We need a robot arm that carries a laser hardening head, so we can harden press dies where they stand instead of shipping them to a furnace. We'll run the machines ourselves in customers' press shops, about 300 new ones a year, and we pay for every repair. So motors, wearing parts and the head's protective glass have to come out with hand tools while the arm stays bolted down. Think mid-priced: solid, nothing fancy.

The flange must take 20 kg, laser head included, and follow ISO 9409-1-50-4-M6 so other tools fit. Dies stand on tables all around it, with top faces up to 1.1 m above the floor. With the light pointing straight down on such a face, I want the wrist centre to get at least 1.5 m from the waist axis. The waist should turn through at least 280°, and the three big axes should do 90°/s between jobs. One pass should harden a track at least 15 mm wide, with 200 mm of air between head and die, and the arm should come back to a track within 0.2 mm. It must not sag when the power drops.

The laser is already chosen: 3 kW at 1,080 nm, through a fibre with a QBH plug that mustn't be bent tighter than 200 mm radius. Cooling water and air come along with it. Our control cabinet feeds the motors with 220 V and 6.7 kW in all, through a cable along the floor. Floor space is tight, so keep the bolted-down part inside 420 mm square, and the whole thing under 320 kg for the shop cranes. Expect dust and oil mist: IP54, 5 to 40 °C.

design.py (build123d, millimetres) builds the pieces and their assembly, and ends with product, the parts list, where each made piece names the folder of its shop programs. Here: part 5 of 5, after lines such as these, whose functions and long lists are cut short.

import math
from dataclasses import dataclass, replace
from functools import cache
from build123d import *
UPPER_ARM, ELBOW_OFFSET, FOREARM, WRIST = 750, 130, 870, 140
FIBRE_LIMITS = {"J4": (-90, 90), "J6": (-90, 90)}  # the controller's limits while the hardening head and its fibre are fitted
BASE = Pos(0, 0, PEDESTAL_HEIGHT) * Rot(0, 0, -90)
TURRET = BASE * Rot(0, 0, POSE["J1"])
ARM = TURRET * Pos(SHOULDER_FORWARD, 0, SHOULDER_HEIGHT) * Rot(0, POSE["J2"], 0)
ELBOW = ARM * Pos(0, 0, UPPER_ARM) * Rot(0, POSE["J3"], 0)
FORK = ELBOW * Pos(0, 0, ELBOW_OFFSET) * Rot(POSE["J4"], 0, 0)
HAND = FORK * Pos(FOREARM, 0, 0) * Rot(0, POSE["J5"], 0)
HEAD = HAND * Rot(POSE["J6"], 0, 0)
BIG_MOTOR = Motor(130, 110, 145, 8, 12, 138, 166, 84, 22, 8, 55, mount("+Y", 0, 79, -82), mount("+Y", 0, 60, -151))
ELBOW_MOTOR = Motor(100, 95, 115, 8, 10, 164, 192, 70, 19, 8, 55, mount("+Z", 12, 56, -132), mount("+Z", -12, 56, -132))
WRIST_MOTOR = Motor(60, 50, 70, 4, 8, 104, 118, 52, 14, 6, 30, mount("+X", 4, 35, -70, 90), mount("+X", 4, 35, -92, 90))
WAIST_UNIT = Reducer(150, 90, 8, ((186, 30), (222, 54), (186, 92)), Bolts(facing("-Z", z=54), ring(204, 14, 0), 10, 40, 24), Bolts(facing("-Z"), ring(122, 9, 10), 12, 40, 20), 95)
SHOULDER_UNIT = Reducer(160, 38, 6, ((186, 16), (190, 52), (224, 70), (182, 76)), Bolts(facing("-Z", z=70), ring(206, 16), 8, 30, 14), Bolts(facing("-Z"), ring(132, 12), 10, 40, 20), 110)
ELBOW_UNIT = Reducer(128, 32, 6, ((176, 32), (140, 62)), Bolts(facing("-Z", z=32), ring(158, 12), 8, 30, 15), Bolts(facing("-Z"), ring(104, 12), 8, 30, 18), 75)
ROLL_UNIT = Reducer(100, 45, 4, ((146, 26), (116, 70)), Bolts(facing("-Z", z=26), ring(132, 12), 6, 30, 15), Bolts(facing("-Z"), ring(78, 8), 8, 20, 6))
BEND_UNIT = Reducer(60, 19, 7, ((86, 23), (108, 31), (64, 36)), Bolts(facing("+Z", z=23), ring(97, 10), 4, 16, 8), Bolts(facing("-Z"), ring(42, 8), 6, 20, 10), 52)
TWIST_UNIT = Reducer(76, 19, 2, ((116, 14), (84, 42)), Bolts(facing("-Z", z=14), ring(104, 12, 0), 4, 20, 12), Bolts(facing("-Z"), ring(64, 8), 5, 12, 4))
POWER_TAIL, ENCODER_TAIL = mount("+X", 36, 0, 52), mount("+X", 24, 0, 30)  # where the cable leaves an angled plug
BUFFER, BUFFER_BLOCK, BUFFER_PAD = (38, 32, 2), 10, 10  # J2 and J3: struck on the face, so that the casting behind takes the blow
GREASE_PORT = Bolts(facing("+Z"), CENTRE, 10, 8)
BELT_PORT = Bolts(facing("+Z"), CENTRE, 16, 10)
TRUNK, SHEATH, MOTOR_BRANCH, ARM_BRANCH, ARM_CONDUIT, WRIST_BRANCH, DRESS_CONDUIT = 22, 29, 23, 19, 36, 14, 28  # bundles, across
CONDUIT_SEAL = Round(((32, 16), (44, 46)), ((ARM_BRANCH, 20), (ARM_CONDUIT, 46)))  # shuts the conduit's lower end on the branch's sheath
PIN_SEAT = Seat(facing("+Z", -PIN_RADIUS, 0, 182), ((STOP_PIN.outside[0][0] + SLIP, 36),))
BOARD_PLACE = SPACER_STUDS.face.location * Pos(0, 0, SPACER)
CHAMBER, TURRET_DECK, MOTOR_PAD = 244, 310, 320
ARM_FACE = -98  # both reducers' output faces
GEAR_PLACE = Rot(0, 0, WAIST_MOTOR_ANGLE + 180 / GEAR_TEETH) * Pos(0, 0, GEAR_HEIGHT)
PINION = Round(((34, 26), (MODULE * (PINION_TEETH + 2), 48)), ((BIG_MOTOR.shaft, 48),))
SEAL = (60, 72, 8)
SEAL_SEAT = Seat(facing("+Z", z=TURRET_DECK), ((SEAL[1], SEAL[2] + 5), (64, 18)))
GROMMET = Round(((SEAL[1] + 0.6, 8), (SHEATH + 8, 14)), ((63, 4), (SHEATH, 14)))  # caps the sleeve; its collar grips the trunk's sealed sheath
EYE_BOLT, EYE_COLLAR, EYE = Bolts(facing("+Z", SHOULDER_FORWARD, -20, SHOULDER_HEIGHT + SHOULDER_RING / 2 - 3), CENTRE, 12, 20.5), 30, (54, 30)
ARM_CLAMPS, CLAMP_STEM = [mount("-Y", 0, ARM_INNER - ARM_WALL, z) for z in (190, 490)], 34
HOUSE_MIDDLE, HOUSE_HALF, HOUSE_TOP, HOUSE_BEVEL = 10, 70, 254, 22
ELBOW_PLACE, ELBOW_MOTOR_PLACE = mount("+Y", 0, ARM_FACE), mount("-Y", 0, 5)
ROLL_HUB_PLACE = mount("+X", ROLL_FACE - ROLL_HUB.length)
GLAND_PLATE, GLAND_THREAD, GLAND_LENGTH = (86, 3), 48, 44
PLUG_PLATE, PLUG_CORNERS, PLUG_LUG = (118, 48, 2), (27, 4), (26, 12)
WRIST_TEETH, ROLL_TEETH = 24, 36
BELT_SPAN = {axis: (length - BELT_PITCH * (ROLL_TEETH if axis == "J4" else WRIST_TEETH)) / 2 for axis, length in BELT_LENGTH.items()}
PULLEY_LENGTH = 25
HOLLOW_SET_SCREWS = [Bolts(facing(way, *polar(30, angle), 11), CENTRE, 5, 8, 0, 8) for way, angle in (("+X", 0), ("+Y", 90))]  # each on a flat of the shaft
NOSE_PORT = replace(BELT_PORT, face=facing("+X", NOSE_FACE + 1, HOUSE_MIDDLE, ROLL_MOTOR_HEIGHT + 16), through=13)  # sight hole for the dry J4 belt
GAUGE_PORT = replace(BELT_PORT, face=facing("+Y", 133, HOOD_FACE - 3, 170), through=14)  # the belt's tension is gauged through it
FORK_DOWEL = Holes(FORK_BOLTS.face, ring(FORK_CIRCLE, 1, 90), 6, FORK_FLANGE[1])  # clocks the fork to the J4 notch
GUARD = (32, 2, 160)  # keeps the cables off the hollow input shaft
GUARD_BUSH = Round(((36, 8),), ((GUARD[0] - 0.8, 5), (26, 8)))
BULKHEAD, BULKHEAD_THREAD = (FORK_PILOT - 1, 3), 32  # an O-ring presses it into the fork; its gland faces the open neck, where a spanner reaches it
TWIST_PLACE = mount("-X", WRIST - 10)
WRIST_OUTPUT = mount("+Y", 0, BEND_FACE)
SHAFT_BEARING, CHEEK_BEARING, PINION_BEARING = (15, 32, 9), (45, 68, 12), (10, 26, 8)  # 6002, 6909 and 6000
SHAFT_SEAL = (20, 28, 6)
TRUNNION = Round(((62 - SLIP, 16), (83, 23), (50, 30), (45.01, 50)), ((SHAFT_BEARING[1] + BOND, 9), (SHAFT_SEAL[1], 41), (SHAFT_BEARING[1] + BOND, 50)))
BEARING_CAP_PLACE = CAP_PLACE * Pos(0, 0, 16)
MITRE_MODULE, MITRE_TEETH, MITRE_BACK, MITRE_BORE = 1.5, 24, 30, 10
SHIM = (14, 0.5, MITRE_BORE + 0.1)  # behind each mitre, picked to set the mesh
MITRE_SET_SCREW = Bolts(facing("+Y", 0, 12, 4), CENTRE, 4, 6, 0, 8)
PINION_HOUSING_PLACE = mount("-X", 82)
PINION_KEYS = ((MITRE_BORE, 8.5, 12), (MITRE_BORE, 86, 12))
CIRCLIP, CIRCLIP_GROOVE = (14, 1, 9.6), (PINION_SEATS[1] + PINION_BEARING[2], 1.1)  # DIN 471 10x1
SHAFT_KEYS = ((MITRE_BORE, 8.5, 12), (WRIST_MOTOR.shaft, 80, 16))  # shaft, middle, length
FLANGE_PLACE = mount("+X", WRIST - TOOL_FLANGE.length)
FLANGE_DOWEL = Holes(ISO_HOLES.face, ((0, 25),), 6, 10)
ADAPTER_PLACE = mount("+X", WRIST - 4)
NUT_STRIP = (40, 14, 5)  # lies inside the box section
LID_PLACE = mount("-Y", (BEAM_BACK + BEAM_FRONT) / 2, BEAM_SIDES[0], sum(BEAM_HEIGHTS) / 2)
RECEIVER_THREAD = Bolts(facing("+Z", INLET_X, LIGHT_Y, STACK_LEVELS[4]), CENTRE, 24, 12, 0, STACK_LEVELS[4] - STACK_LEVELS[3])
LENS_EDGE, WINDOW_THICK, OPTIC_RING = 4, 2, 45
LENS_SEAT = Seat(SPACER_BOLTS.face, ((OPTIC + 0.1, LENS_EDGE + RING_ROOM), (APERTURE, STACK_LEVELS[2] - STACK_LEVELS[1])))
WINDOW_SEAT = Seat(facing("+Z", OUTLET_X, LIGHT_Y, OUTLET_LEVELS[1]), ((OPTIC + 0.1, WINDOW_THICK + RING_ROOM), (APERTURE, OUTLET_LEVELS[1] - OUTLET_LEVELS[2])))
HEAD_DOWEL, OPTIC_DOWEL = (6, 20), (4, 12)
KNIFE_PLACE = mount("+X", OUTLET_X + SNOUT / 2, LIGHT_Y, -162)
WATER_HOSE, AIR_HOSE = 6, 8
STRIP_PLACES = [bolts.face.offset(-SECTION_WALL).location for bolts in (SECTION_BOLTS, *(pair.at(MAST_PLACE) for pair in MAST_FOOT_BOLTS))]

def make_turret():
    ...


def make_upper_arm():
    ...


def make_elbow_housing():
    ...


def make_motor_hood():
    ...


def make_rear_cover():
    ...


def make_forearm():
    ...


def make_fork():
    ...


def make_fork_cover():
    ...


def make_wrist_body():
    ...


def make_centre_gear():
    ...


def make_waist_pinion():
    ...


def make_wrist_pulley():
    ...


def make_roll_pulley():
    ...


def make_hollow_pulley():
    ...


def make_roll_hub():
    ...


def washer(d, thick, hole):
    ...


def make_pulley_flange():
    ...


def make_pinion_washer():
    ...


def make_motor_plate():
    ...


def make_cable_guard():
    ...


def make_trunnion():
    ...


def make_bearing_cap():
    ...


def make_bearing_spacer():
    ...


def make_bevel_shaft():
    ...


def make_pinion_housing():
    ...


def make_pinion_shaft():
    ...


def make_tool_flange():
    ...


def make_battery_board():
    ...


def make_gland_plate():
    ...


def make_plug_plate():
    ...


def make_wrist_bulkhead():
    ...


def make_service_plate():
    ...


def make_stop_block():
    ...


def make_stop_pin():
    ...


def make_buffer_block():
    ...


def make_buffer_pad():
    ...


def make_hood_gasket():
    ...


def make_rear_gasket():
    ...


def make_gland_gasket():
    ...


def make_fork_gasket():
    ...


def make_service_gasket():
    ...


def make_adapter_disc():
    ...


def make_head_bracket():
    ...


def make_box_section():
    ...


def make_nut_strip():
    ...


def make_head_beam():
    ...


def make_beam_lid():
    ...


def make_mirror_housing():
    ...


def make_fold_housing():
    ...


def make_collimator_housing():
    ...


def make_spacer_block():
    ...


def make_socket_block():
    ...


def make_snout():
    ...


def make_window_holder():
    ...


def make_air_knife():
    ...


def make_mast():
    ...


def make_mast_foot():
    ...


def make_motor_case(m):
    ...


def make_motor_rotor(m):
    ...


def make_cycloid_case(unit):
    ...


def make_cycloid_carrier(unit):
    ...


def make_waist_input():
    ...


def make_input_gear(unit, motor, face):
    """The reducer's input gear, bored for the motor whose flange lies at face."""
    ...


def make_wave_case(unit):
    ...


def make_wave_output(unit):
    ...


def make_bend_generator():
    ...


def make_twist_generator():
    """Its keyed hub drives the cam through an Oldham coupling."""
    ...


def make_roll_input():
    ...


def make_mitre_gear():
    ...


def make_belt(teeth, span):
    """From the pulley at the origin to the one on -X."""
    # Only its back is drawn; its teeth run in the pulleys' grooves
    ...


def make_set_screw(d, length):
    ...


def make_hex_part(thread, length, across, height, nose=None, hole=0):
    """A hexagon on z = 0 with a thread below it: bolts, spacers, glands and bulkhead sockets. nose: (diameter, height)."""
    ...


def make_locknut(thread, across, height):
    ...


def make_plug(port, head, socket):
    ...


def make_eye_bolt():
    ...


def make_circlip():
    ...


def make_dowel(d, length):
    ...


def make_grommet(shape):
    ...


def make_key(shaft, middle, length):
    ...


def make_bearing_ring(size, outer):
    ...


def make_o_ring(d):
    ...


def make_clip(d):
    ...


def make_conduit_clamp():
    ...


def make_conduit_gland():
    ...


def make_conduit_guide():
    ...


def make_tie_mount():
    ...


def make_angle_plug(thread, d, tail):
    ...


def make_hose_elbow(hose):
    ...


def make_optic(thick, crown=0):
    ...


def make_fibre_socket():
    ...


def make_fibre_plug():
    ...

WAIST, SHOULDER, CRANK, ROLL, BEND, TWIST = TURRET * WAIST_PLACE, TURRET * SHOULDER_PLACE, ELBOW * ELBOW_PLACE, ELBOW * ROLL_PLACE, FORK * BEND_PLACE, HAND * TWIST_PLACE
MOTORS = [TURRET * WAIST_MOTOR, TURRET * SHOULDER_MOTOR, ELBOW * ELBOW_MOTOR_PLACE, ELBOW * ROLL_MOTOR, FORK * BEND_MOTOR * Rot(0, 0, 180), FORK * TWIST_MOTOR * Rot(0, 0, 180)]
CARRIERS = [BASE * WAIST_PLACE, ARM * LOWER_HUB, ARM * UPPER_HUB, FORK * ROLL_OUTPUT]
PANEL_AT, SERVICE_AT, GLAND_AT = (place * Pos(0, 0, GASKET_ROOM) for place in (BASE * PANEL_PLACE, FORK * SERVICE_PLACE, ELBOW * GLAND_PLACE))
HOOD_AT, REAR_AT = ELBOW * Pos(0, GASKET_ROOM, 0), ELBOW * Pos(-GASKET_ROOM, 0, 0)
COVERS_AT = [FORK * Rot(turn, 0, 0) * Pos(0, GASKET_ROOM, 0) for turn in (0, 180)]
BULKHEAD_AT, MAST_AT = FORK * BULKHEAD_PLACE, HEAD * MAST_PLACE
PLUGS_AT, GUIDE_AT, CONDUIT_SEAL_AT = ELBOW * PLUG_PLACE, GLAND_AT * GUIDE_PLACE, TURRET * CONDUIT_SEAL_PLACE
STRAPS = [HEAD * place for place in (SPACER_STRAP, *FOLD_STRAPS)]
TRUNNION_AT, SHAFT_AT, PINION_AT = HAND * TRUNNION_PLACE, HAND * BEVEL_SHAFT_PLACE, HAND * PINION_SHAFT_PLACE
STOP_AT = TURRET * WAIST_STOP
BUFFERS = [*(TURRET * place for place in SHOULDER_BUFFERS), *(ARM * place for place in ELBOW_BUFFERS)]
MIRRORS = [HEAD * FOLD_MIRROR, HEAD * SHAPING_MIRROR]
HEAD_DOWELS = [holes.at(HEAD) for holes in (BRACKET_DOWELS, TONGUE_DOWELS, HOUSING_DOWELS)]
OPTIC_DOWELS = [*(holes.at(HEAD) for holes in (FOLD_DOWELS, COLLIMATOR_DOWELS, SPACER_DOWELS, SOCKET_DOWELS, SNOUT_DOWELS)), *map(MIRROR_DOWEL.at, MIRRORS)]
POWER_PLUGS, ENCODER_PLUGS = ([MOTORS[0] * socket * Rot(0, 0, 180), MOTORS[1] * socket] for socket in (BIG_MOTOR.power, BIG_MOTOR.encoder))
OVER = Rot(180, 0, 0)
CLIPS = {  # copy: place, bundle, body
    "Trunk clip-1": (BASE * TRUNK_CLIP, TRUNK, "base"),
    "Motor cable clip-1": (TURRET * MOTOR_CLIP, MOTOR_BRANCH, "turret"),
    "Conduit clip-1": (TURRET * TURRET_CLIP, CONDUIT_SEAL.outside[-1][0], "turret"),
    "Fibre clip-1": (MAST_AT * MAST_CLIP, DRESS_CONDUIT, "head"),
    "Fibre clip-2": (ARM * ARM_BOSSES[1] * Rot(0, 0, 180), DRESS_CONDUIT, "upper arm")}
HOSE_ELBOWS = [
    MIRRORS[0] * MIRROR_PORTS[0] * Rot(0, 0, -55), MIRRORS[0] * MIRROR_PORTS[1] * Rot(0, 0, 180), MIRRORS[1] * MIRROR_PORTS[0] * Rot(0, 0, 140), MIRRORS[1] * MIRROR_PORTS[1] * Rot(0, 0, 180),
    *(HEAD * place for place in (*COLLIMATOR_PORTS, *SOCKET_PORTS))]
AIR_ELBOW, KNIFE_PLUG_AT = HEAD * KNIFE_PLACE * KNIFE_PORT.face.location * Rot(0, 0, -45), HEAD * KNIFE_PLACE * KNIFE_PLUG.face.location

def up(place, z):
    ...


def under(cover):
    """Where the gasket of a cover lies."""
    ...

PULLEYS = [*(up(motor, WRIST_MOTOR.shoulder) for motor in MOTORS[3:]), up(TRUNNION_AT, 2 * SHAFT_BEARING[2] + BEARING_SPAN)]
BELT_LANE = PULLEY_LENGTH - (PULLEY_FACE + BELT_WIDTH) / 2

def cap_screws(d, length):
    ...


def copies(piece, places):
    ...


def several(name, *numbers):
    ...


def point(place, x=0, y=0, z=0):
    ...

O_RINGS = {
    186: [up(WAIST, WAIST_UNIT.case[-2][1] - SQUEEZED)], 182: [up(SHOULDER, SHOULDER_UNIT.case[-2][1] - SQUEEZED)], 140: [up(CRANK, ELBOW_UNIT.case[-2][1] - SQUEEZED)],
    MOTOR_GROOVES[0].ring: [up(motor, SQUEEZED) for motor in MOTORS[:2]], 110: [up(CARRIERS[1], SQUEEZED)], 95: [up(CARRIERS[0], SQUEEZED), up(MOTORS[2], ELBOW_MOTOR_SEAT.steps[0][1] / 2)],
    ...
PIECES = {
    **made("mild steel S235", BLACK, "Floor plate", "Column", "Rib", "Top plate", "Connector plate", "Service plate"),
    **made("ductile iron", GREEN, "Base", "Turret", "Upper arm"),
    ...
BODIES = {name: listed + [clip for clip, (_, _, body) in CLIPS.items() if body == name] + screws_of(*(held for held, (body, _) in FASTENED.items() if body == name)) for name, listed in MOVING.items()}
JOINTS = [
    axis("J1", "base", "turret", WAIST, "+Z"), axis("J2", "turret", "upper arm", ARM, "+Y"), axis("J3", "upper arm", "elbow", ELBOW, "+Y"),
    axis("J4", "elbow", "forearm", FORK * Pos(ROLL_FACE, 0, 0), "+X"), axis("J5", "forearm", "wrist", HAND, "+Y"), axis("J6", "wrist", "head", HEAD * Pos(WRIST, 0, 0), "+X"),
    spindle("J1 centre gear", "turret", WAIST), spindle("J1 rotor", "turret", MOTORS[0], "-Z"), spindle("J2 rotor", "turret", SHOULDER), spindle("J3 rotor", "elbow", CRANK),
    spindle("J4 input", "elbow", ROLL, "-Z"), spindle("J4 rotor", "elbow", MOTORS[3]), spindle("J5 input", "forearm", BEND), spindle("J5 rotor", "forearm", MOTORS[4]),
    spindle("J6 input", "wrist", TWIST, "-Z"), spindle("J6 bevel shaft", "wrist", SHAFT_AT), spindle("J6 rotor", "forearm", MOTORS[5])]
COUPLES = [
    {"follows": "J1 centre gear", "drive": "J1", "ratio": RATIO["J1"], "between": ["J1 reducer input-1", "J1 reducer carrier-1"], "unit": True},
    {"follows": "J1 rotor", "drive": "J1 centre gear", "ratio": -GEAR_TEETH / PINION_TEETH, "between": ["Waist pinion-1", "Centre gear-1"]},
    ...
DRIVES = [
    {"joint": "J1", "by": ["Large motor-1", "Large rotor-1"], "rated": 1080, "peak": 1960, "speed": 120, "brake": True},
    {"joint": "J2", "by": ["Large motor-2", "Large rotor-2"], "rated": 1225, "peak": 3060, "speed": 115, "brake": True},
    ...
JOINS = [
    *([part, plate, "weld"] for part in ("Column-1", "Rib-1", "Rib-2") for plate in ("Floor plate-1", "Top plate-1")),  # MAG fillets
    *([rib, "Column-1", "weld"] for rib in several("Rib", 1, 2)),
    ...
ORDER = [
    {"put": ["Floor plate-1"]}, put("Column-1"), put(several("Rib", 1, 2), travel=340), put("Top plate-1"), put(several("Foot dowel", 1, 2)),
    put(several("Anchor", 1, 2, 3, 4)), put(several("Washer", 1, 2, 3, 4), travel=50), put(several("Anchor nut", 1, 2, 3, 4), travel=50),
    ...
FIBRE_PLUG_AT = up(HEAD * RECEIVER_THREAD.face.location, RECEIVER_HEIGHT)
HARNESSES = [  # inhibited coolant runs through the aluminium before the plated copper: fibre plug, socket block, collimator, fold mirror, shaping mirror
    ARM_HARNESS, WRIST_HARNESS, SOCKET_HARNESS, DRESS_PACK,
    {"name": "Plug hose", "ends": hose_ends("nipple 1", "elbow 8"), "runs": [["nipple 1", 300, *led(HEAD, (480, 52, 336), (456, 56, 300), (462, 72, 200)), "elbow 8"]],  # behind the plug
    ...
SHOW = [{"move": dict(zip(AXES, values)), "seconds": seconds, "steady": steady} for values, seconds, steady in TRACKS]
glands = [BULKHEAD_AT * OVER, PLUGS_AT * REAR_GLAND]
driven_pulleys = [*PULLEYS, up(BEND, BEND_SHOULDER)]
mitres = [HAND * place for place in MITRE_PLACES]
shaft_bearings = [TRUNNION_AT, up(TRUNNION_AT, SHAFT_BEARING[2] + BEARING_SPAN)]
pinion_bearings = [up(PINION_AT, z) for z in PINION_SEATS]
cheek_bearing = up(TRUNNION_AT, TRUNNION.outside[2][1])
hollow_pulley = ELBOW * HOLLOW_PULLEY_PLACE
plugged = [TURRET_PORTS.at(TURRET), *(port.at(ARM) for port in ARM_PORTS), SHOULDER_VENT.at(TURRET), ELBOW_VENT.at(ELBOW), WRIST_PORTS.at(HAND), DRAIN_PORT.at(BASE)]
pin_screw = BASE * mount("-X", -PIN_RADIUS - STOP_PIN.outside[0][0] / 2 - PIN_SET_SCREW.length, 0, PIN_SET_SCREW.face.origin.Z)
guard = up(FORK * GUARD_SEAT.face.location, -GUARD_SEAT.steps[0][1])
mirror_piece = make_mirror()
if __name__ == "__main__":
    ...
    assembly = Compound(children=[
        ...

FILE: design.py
        PANEL_AT * BOARD_PLACE * make_battery_board(),  # Battery board-1
        TURRET * make_turret(),  # Turret-1
        WAIST * make_cycloid_case(WAIST_UNIT),  # J1 reducer case-1
        CARRIERS[0] * make_cycloid_carrier(WAIST_UNIT),  # J1 reducer carrier-1
        WAIST * Rot(*GEAR_PLACE.orientation) * make_waist_input(),  # J1 reducer input-1
        TURRET * GEAR_PLACE * make_centre_gear(),  # Centre gear-1
        *copies(make_motor_case(BIG_MOTOR), MOTORS[:2]),  # Large motor
        *copies(make_motor_rotor(BIG_MOTOR), MOTORS[:2]),  # Large rotor
        up(MOTORS[0], BIG_MOTOR.shoulder) * make_waist_pinion(),  # Waist pinion-1
        up(MOTORS[0], BIG_MOTOR.shoulder + PINION.length) * make_pinion_washer(),  # Pinion washer-1
        up(TURRET, TURRET_DECK - SEAL_SEAT.steps[0][1]) * washer(SEAL[1], SEAL[2], SEAL[0] - 0.6),  # Lip seal-1
        up(TURRET, TURRET_DECK - SEAL_SEAT.steps[0][1] + SEAL[2]) * make_grommet(GROMMET),  # Waist grommet-1
        *copies(make_angle_plug(28, 34, POWER_TAIL), POWER_PLUGS),  # Power plug
        *copies(make_angle_plug(14, 16, ENCODER_TAIL), ENCODER_PLUGS),  # Encoder plug
        TURRET * EYE_BOLT.face.location * make_eye_bolt(),  # Eye bolt-1
        STOP_AT * make_stop_block(),  # Stop block-1
        up(BASE * PIN_SEAT.face.location, -PIN_SEAT.steps[0][1]) * make_stop_pin(),  # Stop pin-1
        *copies(make_buffer_block(), BUFFERS),  # Buffer block
        *copies(make_buffer_pad(), [up(place, BUFFER_BLOCK) for place in BUFFERS]),  # Buffer pad
        *copies(make_plug(GREASE_PORT, 14, 5), [place for ports in plugged for place in ports.places()]),  # Grease plug
        *copies(make_plug(BELT_PORT, 22, 8), [ELBOW * port.face.location for port in (NOSE_PORT, GAUGE_PORT)]),  # Belt plug
        SHOULDER * make_cycloid_case(SHOULDER_UNIT),  # J2 reducer case-1
        CARRIERS[1] * make_cycloid_carrier(SHOULDER_UNIT),  # J2 reducer carrier-1
        SHOULDER * Rot(0, 0, 180) * make_input_gear(SHOULDER_UNIT, BIG_MOTOR, -ARM_FACE),  # J2 input gear-1
        ARM * make_upper_arm(),  # Upper arm-1
        CRANK * make_cycloid_case(ELBOW_UNIT),  # J3 reducer case-1
        CARRIERS[2] * make_cycloid_carrier(ELBOW_UNIT),  # J3 reducer carrier-1
        CRANK * make_input_gear(ELBOW_UNIT, ELBOW_MOTOR, ELBOW_MOTOR_PLACE.position.Y - ARM_FACE),  # J3 input gear-1
        MOTORS[2] * make_motor_case(ELBOW_MOTOR),  # Elbow motor-1
        MOTORS[2] * make_motor_rotor(ELBOW_MOTOR),  # Elbow rotor-1
        ELBOW * make_elbow_housing(),  # Elbow housing-1
        under("hood") * make_hood_gasket(),  # Hood gasket-1
        HOOD_AT * make_motor_hood(),  # Motor hood-1
        under("rear cover") * make_rear_gasket(),  # Rear gasket-1
        REAR_AT * make_rear_cover(),  # Rear cover-1
        under("gland plate") * make_gland_gasket(),  # Gland gasket-1
        GLAND_AT * make_gland_plate(),  # Gland plate-1
        up(GLAND_AT, GLAND_PLATE[1]) * make_conduit_gland(),  # Conduit gland-1
        GLAND_AT * OVER * make_locknut(GLAND_THREAD, 54, 4),  # Locknut M48-1
        PLUGS_AT * make_plug_plate(),  # Plug plate-1
        ROLL * make_cycloid_case(ROLL_UNIT),  # J4 reducer case-1
        CARRIERS[3] * make_cycloid_carrier(ROLL_UNIT),  # J4 reducer carrier-1
        ROLL * make_roll_input(),  # J4 reducer input-1
        FORK * ROLL_HUB_PLACE * make_roll_hub(),  # Roll hub-1
        hollow_pulley * make_hollow_pulley(),  # Hollow pulley-1
        *copies(make_set_screw(5, 8), [screw.at(hollow_pulley).places()[0] for screw in HOLLOW_SET_SCREWS] + [KNIFE_PLUG_AT, pin_screw]),  # Set screw M5
        *copies(make_motor_case(WRIST_MOTOR), MOTORS[3:]),  # Wrist motor
        *copies(make_motor_rotor(WRIST_MOTOR), MOTORS[3:]),  # Wrist rotor
        *copies(make_motor_plate(), MOTORS[3:]),  # Motor plate
        PULLEYS[0] * make_roll_pulley(),  # Roll pulley-1
        *copies(make_wrist_pulley(), driven_pulleys[1:]),  # Wrist pulley
        *copies(make_pulley_flange(), [up(place, PULLEY_LENGTH) for place in driven_pulleys]),  # Pulley flange
        up(PULLEYS[0], BELT_LANE) * Rot(0, 0, 180 - math.degrees(math.asin(HOUSE_MIDDLE / BELT_SPAN["J4"]))) * make_belt(ROLL_TEETH, BELT_SPAN["J4"]),  # J4 belt-1
        up(PULLEYS[1], BELT_LANE) * make_belt(WRIST_TEETH, BELT_SPAN["J5"]),  # J5 belt-1
        up(PULLEYS[2], BELT_LANE) * make_belt(WRIST_TEETH, BELT_SPAN["J6"]),  # J6 belt-1
        FORK * make_forearm(),  # Forearm-1
        guard * make_cable_guard(),  # Cable guard-1
        up(guard, GUARD[2] - GUARD_BUSH.inside[0][1]) * make_grommet(GUARD_BUSH),  # Guard bush-1
        FORK * make_fork(),  # Fork-1
        *copies(make_fork_gasket(), [under("left cover"), under("right cover")]),  # Fork gasket
        *copies(make_fork_cover(), COVERS_AT),  # Fork cover
        BULKHEAD_AT * make_wrist_bulkhead(),  # Wrist bulkhead-1
        *copies(make_hex_part(BULKHEAD_THREAD, 9, 36, 6, (34, 20), WRIST_BRANCH), glands),  # Wrist gland
        *copies(make_locknut(BULKHEAD_THREAD, 36, 4), [up(place, -thick) * OVER for place, thick in zip(glands, (BULKHEAD[1], PLUG_PLATE[2]))]),  # Locknut M32
        under("service plate") * make_service_gasket(),  # Service gasket-1
        SERVICE_AT * make_service_plate(),  # Service plate-1
        BEND * make_wave_case(BEND_UNIT),  # J5 circular spline-1
        HAND * WRIST_OUTPUT * make_wave_output(BEND_UNIT),  # J5 flexspline-1
        BEND * make_bend_generator(),  # J5 wave generator-1
        HAND * make_wrist_body(),  # Wrist body-1
        TRUNNION_AT * make_trunnion(),  # Trunnion-1
        cheek_bearing * make_bearing_ring(CHEEK_BEARING, False),  # Cheek bearing inner ring-1
        cheek_bearing * make_bearing_ring(CHEEK_BEARING, True),  # Cheek bearing outer ring-1
        FORK * BEARING_CAP_PLACE * make_bearing_cap(),  # Bearing cap-1
        SHAFT_AT * make_bevel_shaft(),  # Bevel shaft-1
        up(TRUNNION_AT, SHAFT_BEARING[2]) * make_bearing_spacer(),  # Bearing spacer-1
        up(TRUNNION_AT, TRUNNION.inside[1][1] - SHAFT_SEAL[2] - 2) * washer(SHAFT_SEAL[1], SHAFT_SEAL[2], SHAFT_SEAL[0] - 0.6),  # Shaft seal-1
        HAND * PINION_HOUSING_PLACE * make_pinion_housing(),  # Pinion housing-1
        PINION_AT * make_pinion_shaft(),  # Pinion shaft-1
        *copies(make_bearing_ring(PINION_BEARING, False), pinion_bearings),  # Pinion bearing inner ring
        *copies(make_bearing_ring(PINION_BEARING, True), pinion_bearings),  # Pinion bearing outer ring
        up(PINION_AT, CIRCLIP_GROOVE[0]) * make_circlip(),  # Circlip-1
        *copies(washer(*SHIM), [place * OVER for place in mitres]),  # Mitre shim
        *copies(make_key(*SHAFT_KEYS[0]), [SHAFT_AT, *(up(PINION_AT, middle - SHAFT_KEYS[0][1]) for _, middle, _ in PINION_KEYS)]),  # Gear key
        SHAFT_AT * make_key(*SHAFT_KEYS[1]),  # Pulley key-1
        *copies(make_bearing_ring(SHAFT_BEARING, False), shaft_bearings),  # Shaft bearing inner ring
        *copies(make_bearing_ring(SHAFT_BEARING, True), shaft_bearings),  # Shaft bearing outer ring
        *copies(make_mitre_gear(), mitres),  # Mitre gear

        *copies(make_set_screw(4, 6), [MITRE_SET_SCREW.at(place).places(-1.01)[0] for place in mitres]),  # Set screw M4
        TWIST * make_wave_case(TWIST_UNIT),  # J6 circular spline-1
        HEAD * TWIST_PLACE * make_wave_output(TWIST_UNIT),  # J6 flexspline-1
        TWIST * Rot(0, 0, 180 / MITRE_TEETH) * make_twist_generator(),  # J6 wave generator-1
        HEAD * FLANGE_PLACE * make_tool_flange(),  # Tool flange-1
        *copies(make_dowel(6, 16), FLANGE_DOWEL.at(HEAD * FLANGE_PLACE).places(-9) + FORK_DOWEL.at(FORK).places(-9)),  # Flange dowel
        HEAD * ADAPTER_PLACE * make_adapter_disc(),  # Adapter disc-1
        *copies(make_dowel(*HEAD_DOWEL), [place for holes in HEAD_DOWELS for place in holes.places(-HEAD_DOWEL[1] / 2)]),  # Head dowel
        *copies(make_dowel(*OPTIC_DOWEL), [place for holes in OPTIC_DOWELS for place in holes.places(-OPTIC_DOWEL[1] / 2)]),  # Optic dowel
        HEAD * make_head_bracket(),  # Head bracket-1
        HEAD * make_box_section(),  # Box section-1
        HEAD * make_head_beam(),  # Head beam-1
        HEAD * LID_PLACE * make_beam_lid(),  # Beam lid-1
        *copies(make_nut_strip(), [up(HEAD * place, -NUT_STRIP[2]) for place in STRIP_PLACES]),  # Nut strip
        MAST_AT * make_mast_foot(),  # Mast foot-1
        MAST_AT * make_mast(),  # Mast-1
        HEAD * make_mirror_housing(),  # Mirror housing-1
        HEAD * make_fold_housing(),  # Fold housing-1
        HEAD * make_collimator_housing(),  # Collimator housing-1
        HEAD * make_spacer_block(),  # Spacer block-1
        HEAD * make_socket_block(),  # Socket block-1
        HEAD * make_snout(),  # Snout-1
        HEAD * make_window_holder(),  # Window holder-1
        HEAD * KNIFE_PLACE * make_air_knife(),  # Air knife-1
        MIRRORS[0] * mirror_piece,  # Fold mirror-1
        MIRRORS[1] * mirror_piece,  # Shaping mirror-1
        up(HEAD * LENS_SEAT.face.location, -LENS_SEAT.steps[0][1]) * make_optic(LENS_EDGE, 5),  # Collimating lens-1
        up(HEAD * WINDOW_SEAT.face.location, -WINDOW_SEAT.steps[0][1]) * make_optic(WINDOW_THICK),  # Window-1
        HEAD * RECEIVER_THREAD.face.location * make_fibre_socket(),  # Fibre socket-1
        FIBRE_PLUG_AT * make_fibre_plug(),  # Fibre plug-1
        *copies(make_hose_elbow(WATER_HOSE), HOSE_ELBOWS),  # Hose elbow
        AIR_ELBOW * make_hose_elbow(AIR_HOSE),  # Air elbow-1
        CLIPS["Trunk clip-1"][0] * make_clip(TRUNK),  # Trunk clip-1
        CLIPS["Motor cable clip-1"][0] * make_clip(MOTOR_BRANCH),  # Motor cable clip-1
        CLIPS["Conduit clip-1"][0] * make_clip(CONDUIT_SEAL.outside[-1][0]),  # Conduit clip-1
        CONDUIT_SEAL_AT * make_grommet(CONDUIT_SEAL),  # Conduit seal-1
        *copies(make_conduit_clamp(), [ARM * place for place in ARM_CLAMPS]),  # Conduit clamp
        GUIDE_AT * make_conduit_guide(),  # Conduit guide-1
        *copies(make_clip(DRESS_CONDUIT), [CLIPS[clip][0] for clip in several("Fibre clip", 1, 2)]),  # Fibre clip
        *copies(make_tie_mount(), STRAPS),  # Tie mount
        *copies(make_o_ring(28), O_RINGS[28]),  # O-ring 28x2
        *copies(make_o_ring(45), O_RINGS[45]),  # O-ring 45x2
        *copies(make_o_ring(52), O_RINGS[52]),  # O-ring 52x2
        *copies(make_o_ring(54), O_RINGS[54]),  # O-ring 54x2
        *copies(make_o_ring(60), O_RINGS[60]),  # O-ring 60x2
        *copies(make_o_ring(62), O_RINGS[62]),  # O-ring 62x2
        *copies(make_o_ring(75), O_RINGS[75]),  # O-ring 75x2
        *copies(make_o_ring(84), O_RINGS[84]),  # O-ring 84x2
        *copies(make_o_ring(95), O_RINGS[95]),  # O-ring 95x2
        *copies(make_o_ring(110), O_RINGS[110]),  # O-ring 110x2
        *copies(make_o_ring(115), O_RINGS[115]),  # O-ring 115x2
        *copies(make_o_ring(140), O_RINGS[140]),  # O-ring 140x2
        *copies(make_o_ring(182), O_RINGS[182]),  # O-ring 182x2
        *copies(make_o_ring(186), O_RINGS[186]),  # O-ring 186x2
        *copies(make_o_ring(290), O_RINGS[290]),  # O-ring 290x2
        *cap_screws(3, 6),  # Screw M3x6
        *cap_screws(3, 8),  # Screw M3x8
        *cap_screws(3, 10),  # Screw M3x10
        *cap_screws(3, 25),  # Screw M3x25
        *cap_screws(4, 8),  # Screw M4x8
        *cap_screws(4, 10),  # Screw M4x10
        *cap_screws(4, 12),  # Screw M4x12
        *cap_screws(4, 14),  # Screw M4x14
        *cap_screws(4, 16),  # Screw M4x16
        *cap_screws(4, 20),  # Screw M4x20
        *cap_screws(4, 25),  # Screw M4x25
        *cap_screws(5, 12),  # Screw M5x12
        *cap_screws(5, 16),  # Screw M5x16
        *cap_screws(5, 20),  # Screw M5x20
        *cap_screws(5, 50),  # Screw M5x50
        *cap_screws(6, 12),  # Screw M6x12
        *cap_screws(6, 16),  # Screw M6x16
        *cap_screws(6, 20),  # Screw M6x20
        *cap_screws(6, 25),  # Screw M6x25
        *cap_screws(6, 30),  # Screw M6x30
        *cap_screws(8, 20),  # Screw M8x20
        *cap_screws(8, 25),  # Screw M8x25
        *cap_screws(8, 30),  # Screw M8x30
        *cap_screws(10, 40),  # Screw M10x40
        *cap_screws(12, 40),  # Screw M12x40
    ])

    product = {
        "name": "Six-axis laser hardening robot",
        "yearly": 300,
        "pieces": PIECES,
        "bodies": BODIES,
        "joins": JOINS,
        "joints": JOINTS,
        "couples": COUPLES,
        "drives": DRIVES,
        "tools": [{"on": "Tool flange-1", "at": point(HEAD, WRIST), "payload_kg": 20, "limits_with_fibre": FIBRE_LIMITS}],
        "harnesses": HARNESSES,
        "order": ORDER,
        "show": SHOW,
        "stands": False,
        "mounted": ["Floor plate-1", *several("Anchor", 1, 2, 3, 4)],
        # grams: an estimate, 200 kg for the arm, 55 for the pedestal and 10 for the head
        "spec": {"grams": 265000, "volts": 220, "watts": 6700, "ip": 54, "mates": [["Tool flange-1", "PCD 50"]]}}
